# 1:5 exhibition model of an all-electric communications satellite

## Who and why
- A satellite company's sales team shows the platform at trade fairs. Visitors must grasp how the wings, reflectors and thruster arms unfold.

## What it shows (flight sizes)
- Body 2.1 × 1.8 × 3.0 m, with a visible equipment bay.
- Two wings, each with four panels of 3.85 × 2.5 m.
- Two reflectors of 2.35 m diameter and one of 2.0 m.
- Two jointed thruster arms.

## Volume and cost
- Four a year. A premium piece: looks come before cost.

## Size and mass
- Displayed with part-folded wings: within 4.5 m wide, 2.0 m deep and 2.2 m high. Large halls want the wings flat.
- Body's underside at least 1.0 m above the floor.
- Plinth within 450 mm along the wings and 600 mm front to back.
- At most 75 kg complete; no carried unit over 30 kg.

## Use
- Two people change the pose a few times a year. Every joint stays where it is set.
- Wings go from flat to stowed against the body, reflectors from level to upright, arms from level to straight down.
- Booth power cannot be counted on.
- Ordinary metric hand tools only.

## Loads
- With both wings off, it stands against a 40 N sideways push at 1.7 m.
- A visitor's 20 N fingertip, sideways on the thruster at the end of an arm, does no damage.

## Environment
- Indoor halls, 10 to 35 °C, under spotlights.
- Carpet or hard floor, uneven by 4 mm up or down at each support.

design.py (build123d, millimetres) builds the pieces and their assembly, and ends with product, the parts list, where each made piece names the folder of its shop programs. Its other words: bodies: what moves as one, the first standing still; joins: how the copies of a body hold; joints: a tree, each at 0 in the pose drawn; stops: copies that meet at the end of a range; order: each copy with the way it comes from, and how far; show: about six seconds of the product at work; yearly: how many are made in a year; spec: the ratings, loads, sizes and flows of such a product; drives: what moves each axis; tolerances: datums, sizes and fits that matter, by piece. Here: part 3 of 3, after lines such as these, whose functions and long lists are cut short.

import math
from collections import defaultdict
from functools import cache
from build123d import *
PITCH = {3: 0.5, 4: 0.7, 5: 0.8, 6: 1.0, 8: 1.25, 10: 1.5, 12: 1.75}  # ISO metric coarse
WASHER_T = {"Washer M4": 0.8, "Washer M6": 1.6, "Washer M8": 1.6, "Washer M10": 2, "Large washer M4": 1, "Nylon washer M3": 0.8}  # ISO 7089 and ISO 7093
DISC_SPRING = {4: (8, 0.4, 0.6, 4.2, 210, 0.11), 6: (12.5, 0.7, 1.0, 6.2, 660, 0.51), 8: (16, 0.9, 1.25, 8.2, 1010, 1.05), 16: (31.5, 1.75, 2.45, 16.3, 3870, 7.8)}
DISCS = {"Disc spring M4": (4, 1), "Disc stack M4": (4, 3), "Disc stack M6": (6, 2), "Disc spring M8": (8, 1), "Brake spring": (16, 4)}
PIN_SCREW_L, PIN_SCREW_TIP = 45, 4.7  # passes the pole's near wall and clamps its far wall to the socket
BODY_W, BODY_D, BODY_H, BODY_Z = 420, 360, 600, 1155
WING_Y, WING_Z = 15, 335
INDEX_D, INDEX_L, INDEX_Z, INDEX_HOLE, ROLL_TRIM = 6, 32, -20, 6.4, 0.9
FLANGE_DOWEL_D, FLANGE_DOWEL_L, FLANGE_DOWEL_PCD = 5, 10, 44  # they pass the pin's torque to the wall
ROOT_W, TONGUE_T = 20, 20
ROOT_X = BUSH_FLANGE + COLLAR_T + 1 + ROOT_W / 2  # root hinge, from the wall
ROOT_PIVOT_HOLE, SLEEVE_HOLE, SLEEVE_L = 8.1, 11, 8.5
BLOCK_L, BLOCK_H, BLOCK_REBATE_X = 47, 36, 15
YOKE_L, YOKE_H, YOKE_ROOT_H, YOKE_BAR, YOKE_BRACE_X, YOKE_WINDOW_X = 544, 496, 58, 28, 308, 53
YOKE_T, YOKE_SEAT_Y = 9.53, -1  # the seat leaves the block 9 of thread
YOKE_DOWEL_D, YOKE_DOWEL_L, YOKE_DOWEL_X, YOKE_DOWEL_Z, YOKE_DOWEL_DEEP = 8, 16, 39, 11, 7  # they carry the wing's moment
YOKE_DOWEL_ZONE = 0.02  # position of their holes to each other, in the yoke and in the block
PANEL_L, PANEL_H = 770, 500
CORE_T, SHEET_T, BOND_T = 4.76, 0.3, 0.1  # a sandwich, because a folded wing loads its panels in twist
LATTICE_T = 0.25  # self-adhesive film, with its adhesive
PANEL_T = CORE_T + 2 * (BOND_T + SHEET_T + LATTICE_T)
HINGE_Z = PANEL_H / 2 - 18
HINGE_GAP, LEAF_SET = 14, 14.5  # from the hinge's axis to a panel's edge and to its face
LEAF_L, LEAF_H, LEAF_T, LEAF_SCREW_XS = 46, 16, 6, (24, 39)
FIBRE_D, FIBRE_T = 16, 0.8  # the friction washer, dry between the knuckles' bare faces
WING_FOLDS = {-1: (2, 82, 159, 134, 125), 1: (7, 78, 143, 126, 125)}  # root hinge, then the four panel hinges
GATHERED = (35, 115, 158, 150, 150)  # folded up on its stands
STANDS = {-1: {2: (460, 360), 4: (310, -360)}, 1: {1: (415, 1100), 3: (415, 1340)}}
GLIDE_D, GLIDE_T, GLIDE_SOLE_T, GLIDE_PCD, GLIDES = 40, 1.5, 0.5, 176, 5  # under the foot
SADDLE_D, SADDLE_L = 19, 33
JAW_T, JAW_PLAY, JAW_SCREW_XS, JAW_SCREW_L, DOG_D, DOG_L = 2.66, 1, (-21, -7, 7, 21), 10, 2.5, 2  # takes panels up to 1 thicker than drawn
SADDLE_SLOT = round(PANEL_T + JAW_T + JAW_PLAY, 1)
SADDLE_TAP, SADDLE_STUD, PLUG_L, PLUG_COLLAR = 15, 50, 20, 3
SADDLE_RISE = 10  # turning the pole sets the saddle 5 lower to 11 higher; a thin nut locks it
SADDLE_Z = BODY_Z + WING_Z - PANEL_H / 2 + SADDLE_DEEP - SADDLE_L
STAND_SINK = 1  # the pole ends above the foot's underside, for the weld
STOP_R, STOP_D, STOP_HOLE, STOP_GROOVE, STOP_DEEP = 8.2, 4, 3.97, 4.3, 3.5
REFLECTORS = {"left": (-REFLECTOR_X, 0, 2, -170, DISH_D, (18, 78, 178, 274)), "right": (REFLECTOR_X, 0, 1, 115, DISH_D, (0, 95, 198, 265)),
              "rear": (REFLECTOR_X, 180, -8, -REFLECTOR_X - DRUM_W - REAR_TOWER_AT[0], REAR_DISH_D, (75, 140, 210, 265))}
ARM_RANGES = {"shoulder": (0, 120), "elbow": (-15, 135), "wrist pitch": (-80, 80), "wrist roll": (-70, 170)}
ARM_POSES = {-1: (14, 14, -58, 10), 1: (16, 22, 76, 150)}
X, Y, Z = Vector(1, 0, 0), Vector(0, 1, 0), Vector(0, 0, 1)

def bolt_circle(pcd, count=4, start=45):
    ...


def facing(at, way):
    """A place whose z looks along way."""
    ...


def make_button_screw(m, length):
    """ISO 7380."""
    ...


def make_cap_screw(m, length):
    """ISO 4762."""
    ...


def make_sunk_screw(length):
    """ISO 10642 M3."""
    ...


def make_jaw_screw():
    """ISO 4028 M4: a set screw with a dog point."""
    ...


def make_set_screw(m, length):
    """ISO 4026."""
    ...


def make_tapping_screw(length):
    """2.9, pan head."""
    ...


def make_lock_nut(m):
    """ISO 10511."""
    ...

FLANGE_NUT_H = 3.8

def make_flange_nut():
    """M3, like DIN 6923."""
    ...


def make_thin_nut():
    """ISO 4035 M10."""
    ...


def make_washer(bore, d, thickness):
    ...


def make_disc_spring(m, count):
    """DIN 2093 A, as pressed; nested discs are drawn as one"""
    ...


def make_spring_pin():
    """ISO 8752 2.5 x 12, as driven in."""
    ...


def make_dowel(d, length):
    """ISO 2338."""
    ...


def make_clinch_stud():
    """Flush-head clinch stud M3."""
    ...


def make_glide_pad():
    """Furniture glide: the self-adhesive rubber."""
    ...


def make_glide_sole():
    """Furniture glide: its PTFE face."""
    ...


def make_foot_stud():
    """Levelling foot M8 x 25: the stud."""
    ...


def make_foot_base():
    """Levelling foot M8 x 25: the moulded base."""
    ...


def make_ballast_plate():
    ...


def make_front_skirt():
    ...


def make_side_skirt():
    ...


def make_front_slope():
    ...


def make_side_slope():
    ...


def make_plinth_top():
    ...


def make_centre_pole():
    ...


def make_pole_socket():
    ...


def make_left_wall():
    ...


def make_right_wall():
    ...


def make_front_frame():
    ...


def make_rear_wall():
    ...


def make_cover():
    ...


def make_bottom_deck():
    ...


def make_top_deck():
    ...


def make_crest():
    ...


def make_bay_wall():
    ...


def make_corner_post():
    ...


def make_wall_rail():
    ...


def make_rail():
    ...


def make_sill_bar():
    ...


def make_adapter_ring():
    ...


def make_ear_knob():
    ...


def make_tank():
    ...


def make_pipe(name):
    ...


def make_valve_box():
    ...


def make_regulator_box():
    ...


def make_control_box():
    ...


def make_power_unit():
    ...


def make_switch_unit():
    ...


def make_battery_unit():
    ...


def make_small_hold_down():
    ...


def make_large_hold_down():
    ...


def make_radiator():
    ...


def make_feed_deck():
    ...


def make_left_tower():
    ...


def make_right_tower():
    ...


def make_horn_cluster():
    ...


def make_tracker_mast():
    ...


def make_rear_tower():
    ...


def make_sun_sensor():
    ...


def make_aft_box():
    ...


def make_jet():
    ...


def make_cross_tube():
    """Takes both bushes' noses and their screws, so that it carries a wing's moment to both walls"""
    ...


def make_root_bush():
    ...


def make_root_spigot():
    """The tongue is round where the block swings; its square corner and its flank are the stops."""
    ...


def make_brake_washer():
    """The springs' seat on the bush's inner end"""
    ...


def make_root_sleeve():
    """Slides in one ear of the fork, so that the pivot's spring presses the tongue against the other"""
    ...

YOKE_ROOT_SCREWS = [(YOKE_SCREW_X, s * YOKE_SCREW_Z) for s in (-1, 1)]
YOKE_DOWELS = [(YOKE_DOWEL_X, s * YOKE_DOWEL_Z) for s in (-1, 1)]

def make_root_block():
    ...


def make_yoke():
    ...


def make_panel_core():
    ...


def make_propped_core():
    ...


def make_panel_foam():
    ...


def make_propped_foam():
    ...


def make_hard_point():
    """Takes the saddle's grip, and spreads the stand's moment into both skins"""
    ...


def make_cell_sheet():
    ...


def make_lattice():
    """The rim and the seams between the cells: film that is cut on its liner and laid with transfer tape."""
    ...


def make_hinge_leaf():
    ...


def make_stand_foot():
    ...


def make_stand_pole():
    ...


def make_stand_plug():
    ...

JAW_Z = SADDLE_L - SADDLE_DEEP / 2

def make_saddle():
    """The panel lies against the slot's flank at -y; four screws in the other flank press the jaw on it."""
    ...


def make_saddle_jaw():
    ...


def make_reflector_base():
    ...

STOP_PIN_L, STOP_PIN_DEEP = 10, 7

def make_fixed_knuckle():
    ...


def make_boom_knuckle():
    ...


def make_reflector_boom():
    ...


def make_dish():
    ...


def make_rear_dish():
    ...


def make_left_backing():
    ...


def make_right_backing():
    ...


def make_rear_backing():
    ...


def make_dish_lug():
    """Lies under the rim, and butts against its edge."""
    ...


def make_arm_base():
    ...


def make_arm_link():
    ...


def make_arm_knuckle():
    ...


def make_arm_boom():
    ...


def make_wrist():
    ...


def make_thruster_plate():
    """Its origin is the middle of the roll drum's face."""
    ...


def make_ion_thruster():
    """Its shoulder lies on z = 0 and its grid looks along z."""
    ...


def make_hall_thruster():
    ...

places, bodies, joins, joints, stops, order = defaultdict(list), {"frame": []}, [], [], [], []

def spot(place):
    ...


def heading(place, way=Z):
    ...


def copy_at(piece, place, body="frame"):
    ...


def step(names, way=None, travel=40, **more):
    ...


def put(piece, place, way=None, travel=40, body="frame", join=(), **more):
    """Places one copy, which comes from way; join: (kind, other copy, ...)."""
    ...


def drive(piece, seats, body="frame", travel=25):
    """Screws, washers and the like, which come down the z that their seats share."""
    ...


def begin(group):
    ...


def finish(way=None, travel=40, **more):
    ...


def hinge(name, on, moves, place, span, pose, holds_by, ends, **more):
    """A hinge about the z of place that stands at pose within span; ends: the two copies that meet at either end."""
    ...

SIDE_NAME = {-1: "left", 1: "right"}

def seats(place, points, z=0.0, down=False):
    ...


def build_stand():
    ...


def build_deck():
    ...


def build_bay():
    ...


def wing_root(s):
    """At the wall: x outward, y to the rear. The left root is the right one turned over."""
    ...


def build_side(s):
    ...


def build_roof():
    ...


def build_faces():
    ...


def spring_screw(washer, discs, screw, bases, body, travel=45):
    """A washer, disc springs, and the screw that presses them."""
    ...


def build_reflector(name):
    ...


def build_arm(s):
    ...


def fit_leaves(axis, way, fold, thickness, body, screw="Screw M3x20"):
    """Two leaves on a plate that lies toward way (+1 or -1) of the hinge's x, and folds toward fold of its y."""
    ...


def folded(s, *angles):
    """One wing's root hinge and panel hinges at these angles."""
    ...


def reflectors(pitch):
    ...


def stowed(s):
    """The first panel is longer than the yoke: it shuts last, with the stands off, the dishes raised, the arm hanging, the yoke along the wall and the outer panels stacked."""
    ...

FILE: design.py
def build_wing(s, spigot):
    side, folds = SIDE_NAME[s], WING_FOLDS[s]
    pivot = wing_root(s) * Pos(ROOT_X, 0)
    block_place, body = pivot * Rot(0, 0, folds[0]), f"{side} yoke"
    link = Location(pivot.position, (0, 0, 90 - 90 * s + s * folds[0])) * Pos(0, s * (YOKE_SEAT_Y + YOKE_T / 2))  # x along the plate's middle plane, z up
    fold, length, thickness = -s, YOKE_L, YOKE_T
    axis = link * Pos(length + HINGE_GAP, fold * (LEAF_SET + thickness / 2))
    begin(body)
    block = put("Root block", block_place, body=body)
    dowels = drive("Yoke dowel", [block_place * facing((x, YOKE_SEAT_Y - YOKE_DOWEL_DEEP, z), Y) for x, z in YOKE_DOWELS], body)
    joins.extend([dowel, block, "press"] for dowel in dowels)
    put("Yoke", block_place * Pos(0, YOKE_SEAT_Y + YOKE_T) * Rot(90, 0, 0), heading(block_place, Y), body=body)
    drive("Screw M6x18", [block_place * facing((x, YOKE_SEAT_Y + YOKE_T, z), Y) for x, z in YOKE_ROOT_SCREWS], body)
    inner = fit_leaves(axis, -1, fold, thickness, body, "Screw M3x22")
    finish(heading(block_place, X))
    put("Root sleeve", pivot * Pos(0, 0, -TONGUE_T / 2) * Rot(180, 0, 0), heading(pivot, -Z), body=f"{side} spigot")
    low, high = sorted((pivot * Pos(0, 0, z)).position.Z for z in (BLOCK_H / 2, -TONGUE_T / 2 - SLEEVE_L))
    above, below = (facing((pivot.position.X, pivot.position.Y, z), way) for z, way in ((high, Z), (low, -Z)))
    spring_screw("Washer M8", "Disc spring M8", "Screw M8x55", [above], f"{side} spigot", travel=60)  # class 10.9; holds 3 N m
    drive("Washer M8", [below], f"{side} spigot")
    drive("Lock nut M8", [below * Pos(0, 0, WASHER_T["Washer M8"])], f"{side} spigot")
    hinge(f"{side} root hinge", f"{side} spigot", body, pivot, (0, 90), folds[0], [spigot, block], [spigot, block])
    for k in range(1, 5):
        on, body = body, f"{side} panel {k}"
        swung = axis * Rot(0, 0, fold * folds[k])
        link = swung * Pos(HINGE_GAP, -fold * (LEAF_SET + PANEL_T / 2))
        flat = link * Pos(PANEL_L / 2, 0) * Rot(90, 0, 0)
        next_axis = link * Pos(PANEL_L + HINGE_GAP, -fold * (LEAF_SET + PANEL_T / 2))
        begin(body)
        propped = k in STANDS[s]
        kind = "Propped" if propped else "Panel"
        core = flat * Rot(0, 180 * (propped and STANDS[s][k][0] < PANEL_L / 2), 0)  # with its hard point on the stand's side
        inlays = [put(f"{kind} core", core * Pos(0, 0, -CORE_T / 2), body=body),
                  put(f"{kind} foam", core * Pos(0, 0, -CORE_T / 2), heading(flat), body=body)]
        if propped:
            inlays.append(put("Hard point", core * Pos(0, 0, -CORE_T / 2), heading(flat), body=body))
        films = []
        for face in (flat, flat * Rot(180, 0, 0)):
            skin = put("Cell sheet", face * Pos(0, 0, CORE_T / 2 + BOND_T), heading(face), body=body, join=("glue", *inlays))  # two-part epoxy on bare faces
            films.append(put("Lattice", face * Pos(0, 0, PANEL_T / 2 - LATTICE_T), heading(face), body=body, join=("glue", skin)))
        outer = fit_leaves(swung, 1, fold, PANEL_T, body)
        following = fit_leaves(next_axis, -1, -fold, PANEL_T, body) if k < 4 else None
        middle = axis * Rot(0, 0, fold * folds[k] / 2)
        finish(heading(middle, X))
        knuckles = [axis * Pos(0, 0, z) for z in (-HINGE_Z, HINGE_Z)]
        gape = fold if folds[k] < 90 else -fold  # the side on which the heels stand wider apart
        step([copy_at("Fibre washer M4", place * Pos(0, 0, -FIBRE_T / 2), on) for place in knuckles], heading(middle, gape * Y))
        spring_screw("Washer M4", "Disc stack M4", "Screw M4x25", [place * Pos(0, 0, LEAF_H / 2) for place in knuckles], on)  # the pair holds 2.5 N m
        drive("Lock nut M4", [place * Pos(0, 0, -LEAF_H / 2) * Rot(180, 0, 0) for place in knuckles], on)
        first = {"after": stowed(s)} if k == 1 else {}
        hinge(f"{side} fold {k}", on, body, axis * Rot(90 - 90 * fold, 0, 0), (0, 180), folds[k], [inner[1], outer[1]], [inner[1], outer[1]], **first)
        if propped:
            build_wing_stand(s, link, body, films[1], *STANDS[s][k])
        axis, fold, inner = next_axis, -fold, following


def build_wing_stand(s, link, panel, film, along, away):
    """Clamped to the panel's hard point, the stand glides over the floor with it: its clamp holds 27 N m, and dragging on carpet asks 17 at most.
    Once the wing is gathered, the jaw is slackened and it slides off along the panel's edge."""
    body, floor = f"{panel} stand", link * Pos(along, (SADDLE_SLOT - PANEL_T) / 2, -BODY_Z - WING_Z)
    top, grip = floor * Pos(0, 0, SADDLE_Z), PANEL_T - SADDLE_SLOT / 2
    begin(body)
    foot = put("Stand foot", floor * Pos(0, 0, GLIDE_T), body=body)
    pole = put("Stand pole", floor * Pos(0, 0, GLIDE_T + STAND_SINK), Z, body=body, join=("weld", foot))  # TIG fillet
    for place in seats(floor, bolt_circle(GLIDE_PCD, GLIDES)):
        glide = [copy_at(piece, place, body) for piece in ("Glide pad", "Glide sole")]
        step(glide, -Z)
        joins.append([glide[0], foot, "glue"])
    put("Stand plug", top * Pos(0, 0, -SADDLE_RISE - PLUG_COLLAR), Z, body=body, join=("glue", pole))
    begin(f"{panel} saddle")
    put("Saddle", top, body=body)
    put("Saddle stud", top * Pos(0, 0, SADDLE_TAP - 2 * PITCH[10] - SADDLE_STUD) * Rot(180, 0, 0), -Z, SADDLE_STUD, body)  # thread-locked in the saddle
    put("Thin nut M10", top * Pos(0, 0, -SADDLE_RISE), -Z, body=body)
    finish(Z, SADDLE_STUD)
    jaw = put("Saddle jaw", top * Location(Plane((0, grip, JAW_Z), X, Y)), Z, body=body)
    drive("Jaw screw", [top * facing((x, grip + JAW_T + JAW_SCREW_L - DOG_L, JAW_Z), Y) for x in JAW_SCREW_XS], body)  # 1.5 kN each
    finish(heading(floor, math.copysign(1, away) * X), abs(away))
    joints.append({"name": body, "type": "slide", "on": panel, "moves": body, "at": spot(top * Pos(0, 0, SADDLE_L)), "axis": heading(floor, math.copysign(1, away) * X),
                   "range": [0, abs(away)], "comes_out": True, "holds_by": [jaw, film], "after": folded(s, *GATHERED)})


def build():
    build_stand()
    build_deck()
    build_bay()
    spigots = {s: build_side(s) for s in (1, -1)}
    build_roof()
    build_faces()
    for s in (-1, 1):
        build_arm(s)
    for name in REFLECTORS:
        build_reflector(name)
    for s in (-1, 1):
        build_wing(s, spigots[s])


build()


def copies(piece, shape):
    return [place * shape for place in places[piece]]


if __name__ == "__main__":
    assembly = Compound(children=[
        *copies("Ballast plate", make_ballast_plate()),  # Ballast plate
        *copies("Pole socket", make_pole_socket()),  # Pole socket
        *copies("Centre pole", make_centre_pole()),  # Centre pole
        *copies("Plinth top", make_plinth_top()),  # Plinth top
        *copies("Front slope", make_front_slope()),  # Front slope
        *copies("Side slope", make_side_slope()),  # Side slope
        *copies("Front skirt", make_front_skirt()),  # Front skirt
        *copies("Side skirt", make_side_skirt()),  # Side skirt
        *copies("Bottom deck", make_bottom_deck()),  # Bottom deck
        *copies("Top deck", make_top_deck()),  # Top deck
        *copies("Left wall", make_left_wall()),  # Left wall
        *copies("Right wall", make_right_wall()),  # Right wall
        *copies("Front frame", make_front_frame()),  # Front frame
        *copies("Rear wall", make_rear_wall()),  # Rear wall

        *copies("Bay wall", make_bay_wall()),  # Bay wall
        *copies("Crest", make_crest()),  # Crest
        *copies("Corner post", make_corner_post()),  # Corner post
        *copies("Rail", make_rail()),  # Rail
        *copies("Wall rail", make_wall_rail()),  # Wall rail
        *copies("Sill bar", make_sill_bar()),  # Sill bar
        *copies("Adapter ring", make_adapter_ring()),  # Adapter ring
        *copies("Ear knob", make_ear_knob()),  # Ear knob
        *copies("Cover", make_cover()),  # Cover
        *copies("Tank", make_tank()),  # Tank
        *copies("Fill pipe", make_pipe("Fill pipe")),  # Fill pipe
        *copies("Right feed pipe", make_pipe("Right feed pipe")),  # Right feed pipe
        *copies("Left feed pipe", make_pipe("Left feed pipe")),  # Left feed pipe
        *copies("Long line", make_pipe("Long line")),  # Long line
        *copies("Short line", make_pipe("Short line")),  # Short line
        *copies("Valve box", make_valve_box()),  # Valve box
        *copies("Regulator box", make_regulator_box()),  # Regulator box
        *copies("Control box", make_control_box()),  # Control box
        *copies("Power unit", make_power_unit()),  # Power unit
        *copies("Switch unit", make_switch_unit()),  # Switch unit
        *copies("Battery unit", make_battery_unit()),  # Battery unit
        *copies("Small hold-down", make_small_hold_down()),  # Small hold-down
        *copies("Large hold-down", make_large_hold_down()),  # Large hold-down
        *copies("Radiator", make_radiator()),  # Radiator
        *copies("Feed deck", make_feed_deck()),  # Feed deck
        *copies("Left tower", make_left_tower()),  # Left tower
        *copies("Right tower", make_right_tower()),  # Right tower
        *copies("Horn cluster", make_horn_cluster()),  # Horn cluster
        *copies("Rear tower", make_rear_tower()),  # Rear tower
        *copies("Tracker mast", make_tracker_mast()),  # Tracker mast
        *copies("Sun sensor", make_sun_sensor()),  # Sun sensor
        *copies("Aft box", make_aft_box()),  # Aft box
        *copies("Jet", make_jet()),  # Jet
        *copies("Cross tube", make_cross_tube()),  # Cross tube
        *copies("Root bush", make_root_bush()),  # Root bush
        *copies("Root spigot", make_root_spigot()),  # Root spigot
        *copies("Brake washer", make_brake_washer()),  # Brake washer
        *copies("Root sleeve", make_root_sleeve()),  # Root sleeve
        *copies("Root block", make_root_block()),  # Root block
        *copies("Yoke", make_yoke()),  # Yoke
        *copies("Panel core", make_panel_core()),  # Panel core
        *copies("Panel foam", make_panel_foam()),  # Panel foam
        *copies("Propped core", make_propped_core()),  # Propped core
        *copies("Propped foam", make_propped_foam()),  # Propped foam
        *copies("Hard point", make_hard_point()),  # Hard point
        *copies("Cell sheet", make_cell_sheet()),  # Cell sheet
        *copies("Lattice", make_lattice()),  # Lattice
        *copies("Hinge leaf", make_hinge_leaf()),  # Hinge leaf
        *copies("Stand foot", make_stand_foot()),  # Stand foot
        *copies("Stand pole", make_stand_pole()),  # Stand pole
        *copies("Stand plug", make_stand_plug()),  # Stand plug
        *copies("Saddle", make_saddle()),  # Saddle
        *copies("Saddle jaw", make_saddle_jaw()),  # Saddle jaw
        *copies("Reflector base", make_reflector_base()),  # Reflector base
        *copies("Fixed knuckle", make_fixed_knuckle()),  # Fixed knuckle
        *copies("Boom knuckle", make_boom_knuckle()),  # Boom knuckle
        *copies("Reflector boom", make_reflector_boom()),  # Reflector boom
        *copies("Dish", make_dish()),  # Dish
        *copies("Rear dish", make_rear_dish()),  # Rear dish
        *copies("Left backing", make_left_backing()),  # Left backing
        *copies("Right backing", make_right_backing()),  # Right backing
        *copies("Rear backing", make_rear_backing()),  # Rear backing
        *copies("Dish lug", make_dish_lug()),  # Dish lug
        *copies("Arm base", make_arm_base()),  # Arm base
        *copies("Arm link", make_arm_link()),  # Arm link
        *copies("Arm knuckle", make_arm_knuckle()),  # Arm knuckle
        *copies("Arm boom", make_arm_boom()),  # Arm boom
        *copies("Wrist", make_wrist()),  # Wrist
        *copies("Thruster plate", make_thruster_plate()),  # Thruster plate
        *copies("Ion thruster", make_ion_thruster()),  # Ion thruster
        *copies("Hall thruster", make_hall_thruster()),  # Hall thruster
        *copies("Screw M3x8", make_button_screw(3, 8)),  # Screw M3x8
        *copies("Screw M3x12", make_button_screw(3, 12)),  # Screw M3x12
        *copies("Screw M3x16", make_button_screw(3, 16)),  # Screw M3x16
        *copies("Screw M3x20", make_button_screw(3, 20)),  # Screw M3x20
        *copies("Screw M3x22", make_button_screw(3, 22)),  # Screw M3x22
        *copies("Screw M4x10", make_button_screw(4, 10)),  # Screw M4x10
        *copies("Screw M4x12", make_button_screw(4, 12)),  # Screw M4x12
        *copies("Screw M4x20", make_button_screw(4, 20)),  # Screw M4x20
        *copies("Screw M4x22", make_button_screw(4, 22)),  # Screw M4x22
        *copies("Screw M4x25", make_button_screw(4, 25)),  # Screw M4x25
        *copies("Screw M6x16", make_button_screw(6, 16)),  # Screw M6x16
        *copies("Screw M6x18", make_button_screw(6, 18)),  # Screw M6x18
        *copies("Screw M6x20", make_button_screw(6, 20)),  # Screw M6x20
        *copies("Screw M8x55", make_button_screw(8, 55)),  # Screw M8x55
        *copies("Cap screw M10x20", make_cap_screw(10, 20)),  # Cap screw M10x20
        *copies("Sunk screw M3x10", make_sunk_screw(10)),  # Sunk screw M3x10
        *copies("Patch screw M6x35", make_button_screw(6, 35)),  # Patch screw M6x35
        *copies("Pin screw", make_set_screw(6, PIN_SCREW_L)),  # Pin screw
        *copies("Set screw", make_set_screw(3, 4)),  # Set screw
        *copies("Saddle stud", make_set_screw(10, SADDLE_STUD)),  # Saddle stud
        *copies("Jaw screw", make_jaw_screw()),  # Jaw screw
        *copies("Clinch stud", make_clinch_stud()),  # Clinch stud
        *copies("Tapping screw", make_tapping_screw(9.5)),  # Tapping screw
        *copies("Long tapping screw", make_tapping_screw(13)),  # Long tapping screw
        *copies("Lock nut M4", make_lock_nut(4)),  # Lock nut M4
        *copies("Lock nut M8", make_lock_nut(8)),  # Lock nut M8
        *copies("Flange nut M3", make_flange_nut()),  # Flange nut M3
        *copies("Thin nut M10", make_thin_nut()),  # Thin nut M10
        *copies("Washer M4", make_washer(4.3, 9, WASHER_T["Washer M4"])),  # Washer M4
        *copies("Large washer M4", make_washer(4.3, 12, WASHER_T["Large washer M4"])),  # Large washer M4
        *copies("Fibre washer M4", make_washer(4.3, FIBRE_D, FIBRE_T)),  # Fibre washer M4
        *copies("Washer M6", make_washer(6.4, 12, WASHER_T["Washer M6"])),  # Washer M6
        *copies("Washer M8", make_washer(8.4, 16, WASHER_T["Washer M8"])),  # Washer M8
        *copies("Washer M10", make_washer(10.5, 20, WASHER_T["Washer M10"])),  # Washer M10
        *copies("Nylon washer M3", make_washer(3.2, 9, WASHER_T["Nylon washer M3"])),  # Nylon washer M3
        *copies("Stop pin", make_dowel(STOP_D, STOP_PIN_L)),  # Stop pin
        *copies("Index pin", make_dowel(INDEX_D, INDEX_L)),  # Index pin
        *copies("Flange dowel", make_dowel(FLANGE_DOWEL_D, FLANGE_DOWEL_L)),  # Flange dowel
        *copies("Yoke dowel", make_dowel(YOKE_DOWEL_D, YOKE_DOWEL_L)),  # Yoke dowel
        *copies("Spring pin", make_spring_pin()),  # Spring pin
        *copies("Disc spring M4", make_disc_spring(*DISCS["Disc spring M4"])),  # Disc spring M4
        *copies("Disc stack M4", make_disc_spring(*DISCS["Disc stack M4"])),  # Disc stack M4
        *copies("Disc stack M6", make_disc_spring(*DISCS["Disc stack M6"])),  # Disc stack M6
        *copies("Disc spring M8", make_disc_spring(*DISCS["Disc spring M8"])),  # Disc spring M8
        *copies("Brake spring", make_disc_spring(*DISCS["Brake spring"])),  # Brake spring
        *copies("Foot stud", make_foot_stud()),  # Foot stud
        *copies("Foot base", make_foot_base()),  # Foot base
        *copies("Glide pad", make_glide_pad()),  # Glide pad
        *copies("Glide sole", make_glide_sole()),  # Glide sole
    ])

# ---------------------------------------------------------------- product
GOLD, WHITE, BLACK, GREY = "#b98a2e paint", "white paint", "#17181a paint", "#9aa0aa paint"
ALU, ALU_SHEET, STEEL = "aluminium 6061-T6", "aluminium 5052-H32", "mild steel S235"
MADE = {
    "Ballast plate": (STEEL, "dark grey paint"),
    "Pole socket": (ALU, "aluminium"),
    "Centre pole": (STEEL, WHITE),
    "Plinth top": ("MDF", WHITE),
    "Front slope": ("MDF", WHITE),
    "Side slope": ("MDF", WHITE),
    "Front skirt": ("MDF", WHITE),
    "Side skirt": ("MDF", WHITE),
    "Bottom deck": (ALU_SHEET, GOLD),
    "Top deck": (ALU_SHEET, GOLD),
    "Left wall": (ALU_SHEET, GOLD),
    "Right wall": (ALU_SHEET, GOLD),
    "Front frame": (ALU_SHEET, GOLD),
    "Rear wall": (ALU_SHEET, GOLD),
    "Bay wall": (ALU_SHEET, GOLD),
    "Crest": (ALU_SHEET, GOLD),
    "Corner post": (ALU, GOLD),
    "Rail": (ALU, GOLD),
    "Wall rail": (ALU, GOLD),
    "Sill bar": (ALU, GOLD),
    "Adapter ring": (ALU, GOLD),
    "Ear knob": (ALU, GOLD),
    "Cover": ("acrylic", "clear"),
    "Tank": ("PA12", "#8590b0 paint"),
    "Fill pipe": ("brass C260", "brass"),
    "Right feed pipe": ("brass C260", "brass"),
    "Left feed pipe": ("brass C260", "brass"),
    "Long line": ("brass C260", "brass"),
    "Short line": ("brass C260", "brass"),
    "Valve box": ("PA12", BLACK),
    "Regulator box": ("PA12", BLACK),
    "Control box": ("PA12", BLACK),
    "Power unit": ("PA12", BLACK),
    "Switch unit": ("PA12", BLACK),
    "Battery unit": ("PA12", BLACK),
    "Small hold-down": (ALU, GOLD),
    "Large hold-down": (ALU, GOLD),
    "Radiator": ("resin", WHITE),
    "Feed deck": ("PA12", GOLD),
    "Left tower": ("PA12", GOLD),
    "Right tower": ("PA12", GOLD),
    "Horn cluster": ("resin", BLACK),
    "Rear tower": ("PA12", GOLD),
    "Tracker mast": ("PA12", GREY),
    "Sun sensor": ("PA12", GREY),
    "Aft box": ("PA12", BLACK),
    "Jet": ("PA12", BLACK),
    "Cross tube": (ALU, "aluminium"),
    "Root bush": ("phosphor bronze", WHITE),
    "Root spigot": ("steel C45", WHITE),
    "Brake washer": (STEEL, "blackened steel"),
    "Root sleeve": ("phosphor bronze", "bronze"),
    "Root block": (ALU, WHITE),
    "Yoke": (ALU, WHITE),
    "Panel core": ("plywood", WHITE),
    "Panel foam": ("foam", "white plastic"),
    "Propped core": ("plywood", WHITE),
    "Propped foam": ("foam", "white plastic"),
    "Hard point": (ALU, WHITE),
    "Cell sheet": (ALU_SHEET, "#2f1a55 paint"),
    "Lattice": ("PET", "white plastic"),
    "Hinge leaf": (ALU, "#77797c paint"),
    "Stand foot": (STEEL, WHITE),
    "Stand pole": (STEEL, WHITE),
    "Stand plug": (ALU, WHITE),
    "Saddle": (ALU, WHITE),
    "Saddle jaw": (STEEL, WHITE),
    "Reflector base": (ALU, WHITE),
    "Fixed knuckle": (ALU, WHITE),
    "Boom knuckle": (ALU, WHITE),
    "Reflector boom": (ALU, WHITE),
    "Dish": ("ABS", "white plastic"),
    "Rear dish": ("ABS", "white plastic"),
    "Left backing": ("PA12", WHITE),
    "Right backing": ("PA12", WHITE),
    "Rear backing": ("PA12", WHITE),
    "Dish lug": ("resin", WHITE),
    "Arm base": (ALU, "black anodised aluminium"),
    "Arm link": (ALU, "black anodised aluminium"),
    "Arm knuckle": (ALU, "black anodised aluminium"),
    "Arm boom": (ALU, BLACK),
    "Wrist": ("PA12", BLACK),
    "Thruster plate": ("PA12", BLACK),
    "Ion thruster": ("PA12", BLACK),
    "Hall thruster": ("PA12", BLACK),
}
BOUGHT = {
    "Screw M3x8": "ISO7380 M3x8",
    "Screw M3x12": "ISO7380 M3x12",
    "Screw M3x16": "ISO7380 M3x16",
    "Screw M3x20": "ISO7380 M3x20",
    "Screw M3x22": "ISO7380 M3x22",
    "Screw M4x10": "ISO7380 M4x10",
    "Screw M4x12": "ISO7380 M4x12",
    "Screw M4x20": "ISO7380 M4x20",
    "Screw M4x22": "ISO7380 M4x22",
    "Screw M4x25": "ISO7380 M4x25",
    "Screw M6x16": "ISO7380 M6x16",
    "Screw M6x18": "ISO7380 M6x18",
    "Screw M6x20": "ISO7380 M6x20",
    "Screw M8x55": "ISO7380 M8x55",
    "Cap screw M10x20": "ISO4762 M10x20",
    "Sunk screw M3x10": "ISO10642 M3x10",
    "Pin screw": "ISO4026 M6x45",
    "Set screw": "ISO4026 M3x4",
    "Saddle stud": "ISO4026 M10x50",
    "Clinch stud": "STUD M3x20",
    "Tapping screw": "TAPPING 2.9x9.5",
    "Long tapping screw": "TAPPING 2.9x13",
    "Lock nut M4": "ISO10511 M4",
    "Lock nut M8": "ISO7040 M8",
    "Thin nut M10": "ISO4035 M10",
    "Washer M4": "ISO7089 M4",
    "Washer M6": "ISO7089 M6",
    "Washer M8": "ISO7089 M8",
    "Washer M10": "ISO7089 M10",
    "Stop pin": "ISO2338 4x10",
    "Index pin": "ISO2338 6x32",
    "Flange dowel": "ISO2338 5x10",
    "Yoke dowel": "ISO2338 8x16",
}
FOOT = "levelling foot, fixed base M8 x 25, base 25, 100 kg"
GLIDE = "self-adhesive furniture glide 40 x 1.5, PTFE on rubber"
pieces = {name: {"folder": name.lower().replace(" ", "_").replace("-", "_"), "material": material, "finish": finish} for name, (material, finish) in MADE.items()}
pieces |= {name: {"bought": standard} | ({"finish": "stainless steel"} if standard.startswith("ISO7380") else {}) for name, standard in BOUGHT.items()}
for name, finish_of in (("Thin nut M10", WHITE), ("Saddle stud", WHITE), ("Screw M8x55", WHITE), ("Lock nut M8", WHITE), ("Flange dowel", WHITE),
                        ("Clinch stud", GOLD), ("Sunk screw M3x10", GOLD)):
    pieces[name]["finish"] = finish_of
pieces |= {
    "Foot stud": {"bought": FOOT, "material": "zinc steel", "finish": "zinc steel", "grams": 11.5,
                  "threads": [{"male": True, "d": 8, "pitch": PITCH[8], "from": [0, 0, 0], "to": [0, 0, 25]}]},
    "Foot base": {"bought": FOOT, "material": "pa6", "finish": "black plastic", "grams": 2.4},
    "Large washer M4": {"bought": "large or penny washer ISO7093 M4, 12 x 1, zinc steel", "material": "mild steel", "finish": "zinc steel", "grams": 0.77},
    "Nylon washer M3": {"bought": "plastic washer M3, 3.2 x 9 x 0.8, wide, nylon", "material": "pa66", "finish": "white nylon", "grams": 0.05},
    "Fibre washer M4": {"bought": f"vulcanised fibre washer M4, 4.3 x {FIBRE_D} x {FIBRE_T}", "material": "vulcanised fibre", "finish": "grey plastic", "grams": 0.18},
    "Flange nut M3": {"bought": "flange nut M3, smooth, stainless", "material": "stainless steel", "finish": "stainless steel", "grams": 0.7,
                      "threads": [{"male": False, "d": 3, "pitch": PITCH[3], "from": [0, 0, 0], "to": [0, 0, FLANGE_NUT_H]}]},
    "Jaw screw": {"bought": "set screw with dog point ISO 4028 M4 x 10, 45H", "material": "steel", "finish": "zinc steel", "grams": 0.7,
                  "threads": [{"male": True, "d": 4, "pitch": PITCH[4], "from": [0, 0, 0], "to": [0, 0, DOG_L - JAW_SCREW_L]}]},
    "Glide pad": {"bought": GLIDE, "material": "rubber NBR", "finish": "black rubber", "grams": 1.5},
    "Glide sole": {"bought": GLIDE, "material": "PTFE", "finish": "grey plastic", "grams": 1.3},
    "Spring pin": {"bought": "slotted spring pin ISO 8752 2.5 x 12, heavy duty, 4.38 kN", "material": "spring steel", "finish": "oiled spring steel", "grams": 0.274},
}
for name, (m, count) in DISCS.items():
    d, thickness, _, bore, newtons, grams = DISC_SPRING[m]
    kind = "disc spring" if count == 1 else f"{count} nested disc springs"
    pieces[name] = {"bought": f"{kind} DIN 2093 A, {d} x {bore} x {thickness}, as pressed, {count * newtons} N",
                    "material": "spring steel 51CrV4", "finish": "phosphated, dark grey", "grams": round(count * grams, 2)}
# The reflectors' pivots have no lock nut; the patch near the tip lies in the fixed knuckle's thread
pieces["Patch screw M6x35"] = {"bought": "button head screw ISO 7380 M6 x 35 with nylon locking patch, DIN 267-28",
                               "material": "stainless steel", "finish": "stainless steel", "grams": 9.3,
                               "threads": [{"male": True, "d": 6, "pitch": PITCH[6], "from": [0, 0, 0], "to": [0, 0, -35]}]}


def arms(*angles):
    """Both arms at these angles."""
    return {f"{SIDE_NAME[s]} {joint}": to - now for s in (-1, 1) for joint, to, now in zip(ARM_RANGES, angles, ARM_POSES[s])}


def wings(*angles):
    """Both wings at these folds."""
    return folded(-1, *angles) | folded(1, *angles)


product = {
    "name": "Satellite platform exhibition model, 1:5",
    "yearly": 4,
    "pieces": pieces,
    "bodies": bodies,
    "joins": joins,
    "joints": joints,
    "stops": stops,
    "drives": [],  # the model has no motors
    "order": order,
    "tolerances": {
        "Yoke": {"features": [{"at": [x, z, YOKE_T / 2], "position": YOKE_DOWEL_ZONE} for x, z in YOKE_DOWELS]},
        "Root block": {"features": [{"at": [x, YOKE_SEAT_Y - YOKE_DOWEL_DEEP / 2, z], "position": YOKE_DOWEL_ZONE} for x, z in YOKE_DOWELS]},
    },
    "show": [
        {"move": reflectors(88) | arms(95, 40, 40, 0) | wings(*GATHERED), "seconds": 1.2},
        {"move": wings(0, 0, 0, 0, 0), "seconds": 2},
        {"move": reflectors(2) | arms(10, 10, -20, 0), "seconds": 1.2},
        {"move": arms(35, 0, -70, -60), "seconds": 0.8},
        {"move": {joint: 0 for joint in wings(0, 0, 0, 0, 0) | arms(0, 0, 0, 0) | reflectors(0)}, "seconds": 1.8},
    ],
    "spec": {"grams": 56000,
             "loads": [{"on": "Hall thruster-2", "newtons": 20, "way": [0, 1, 0]}]},  # a fingertip, the way that no joint of the arm gives
}
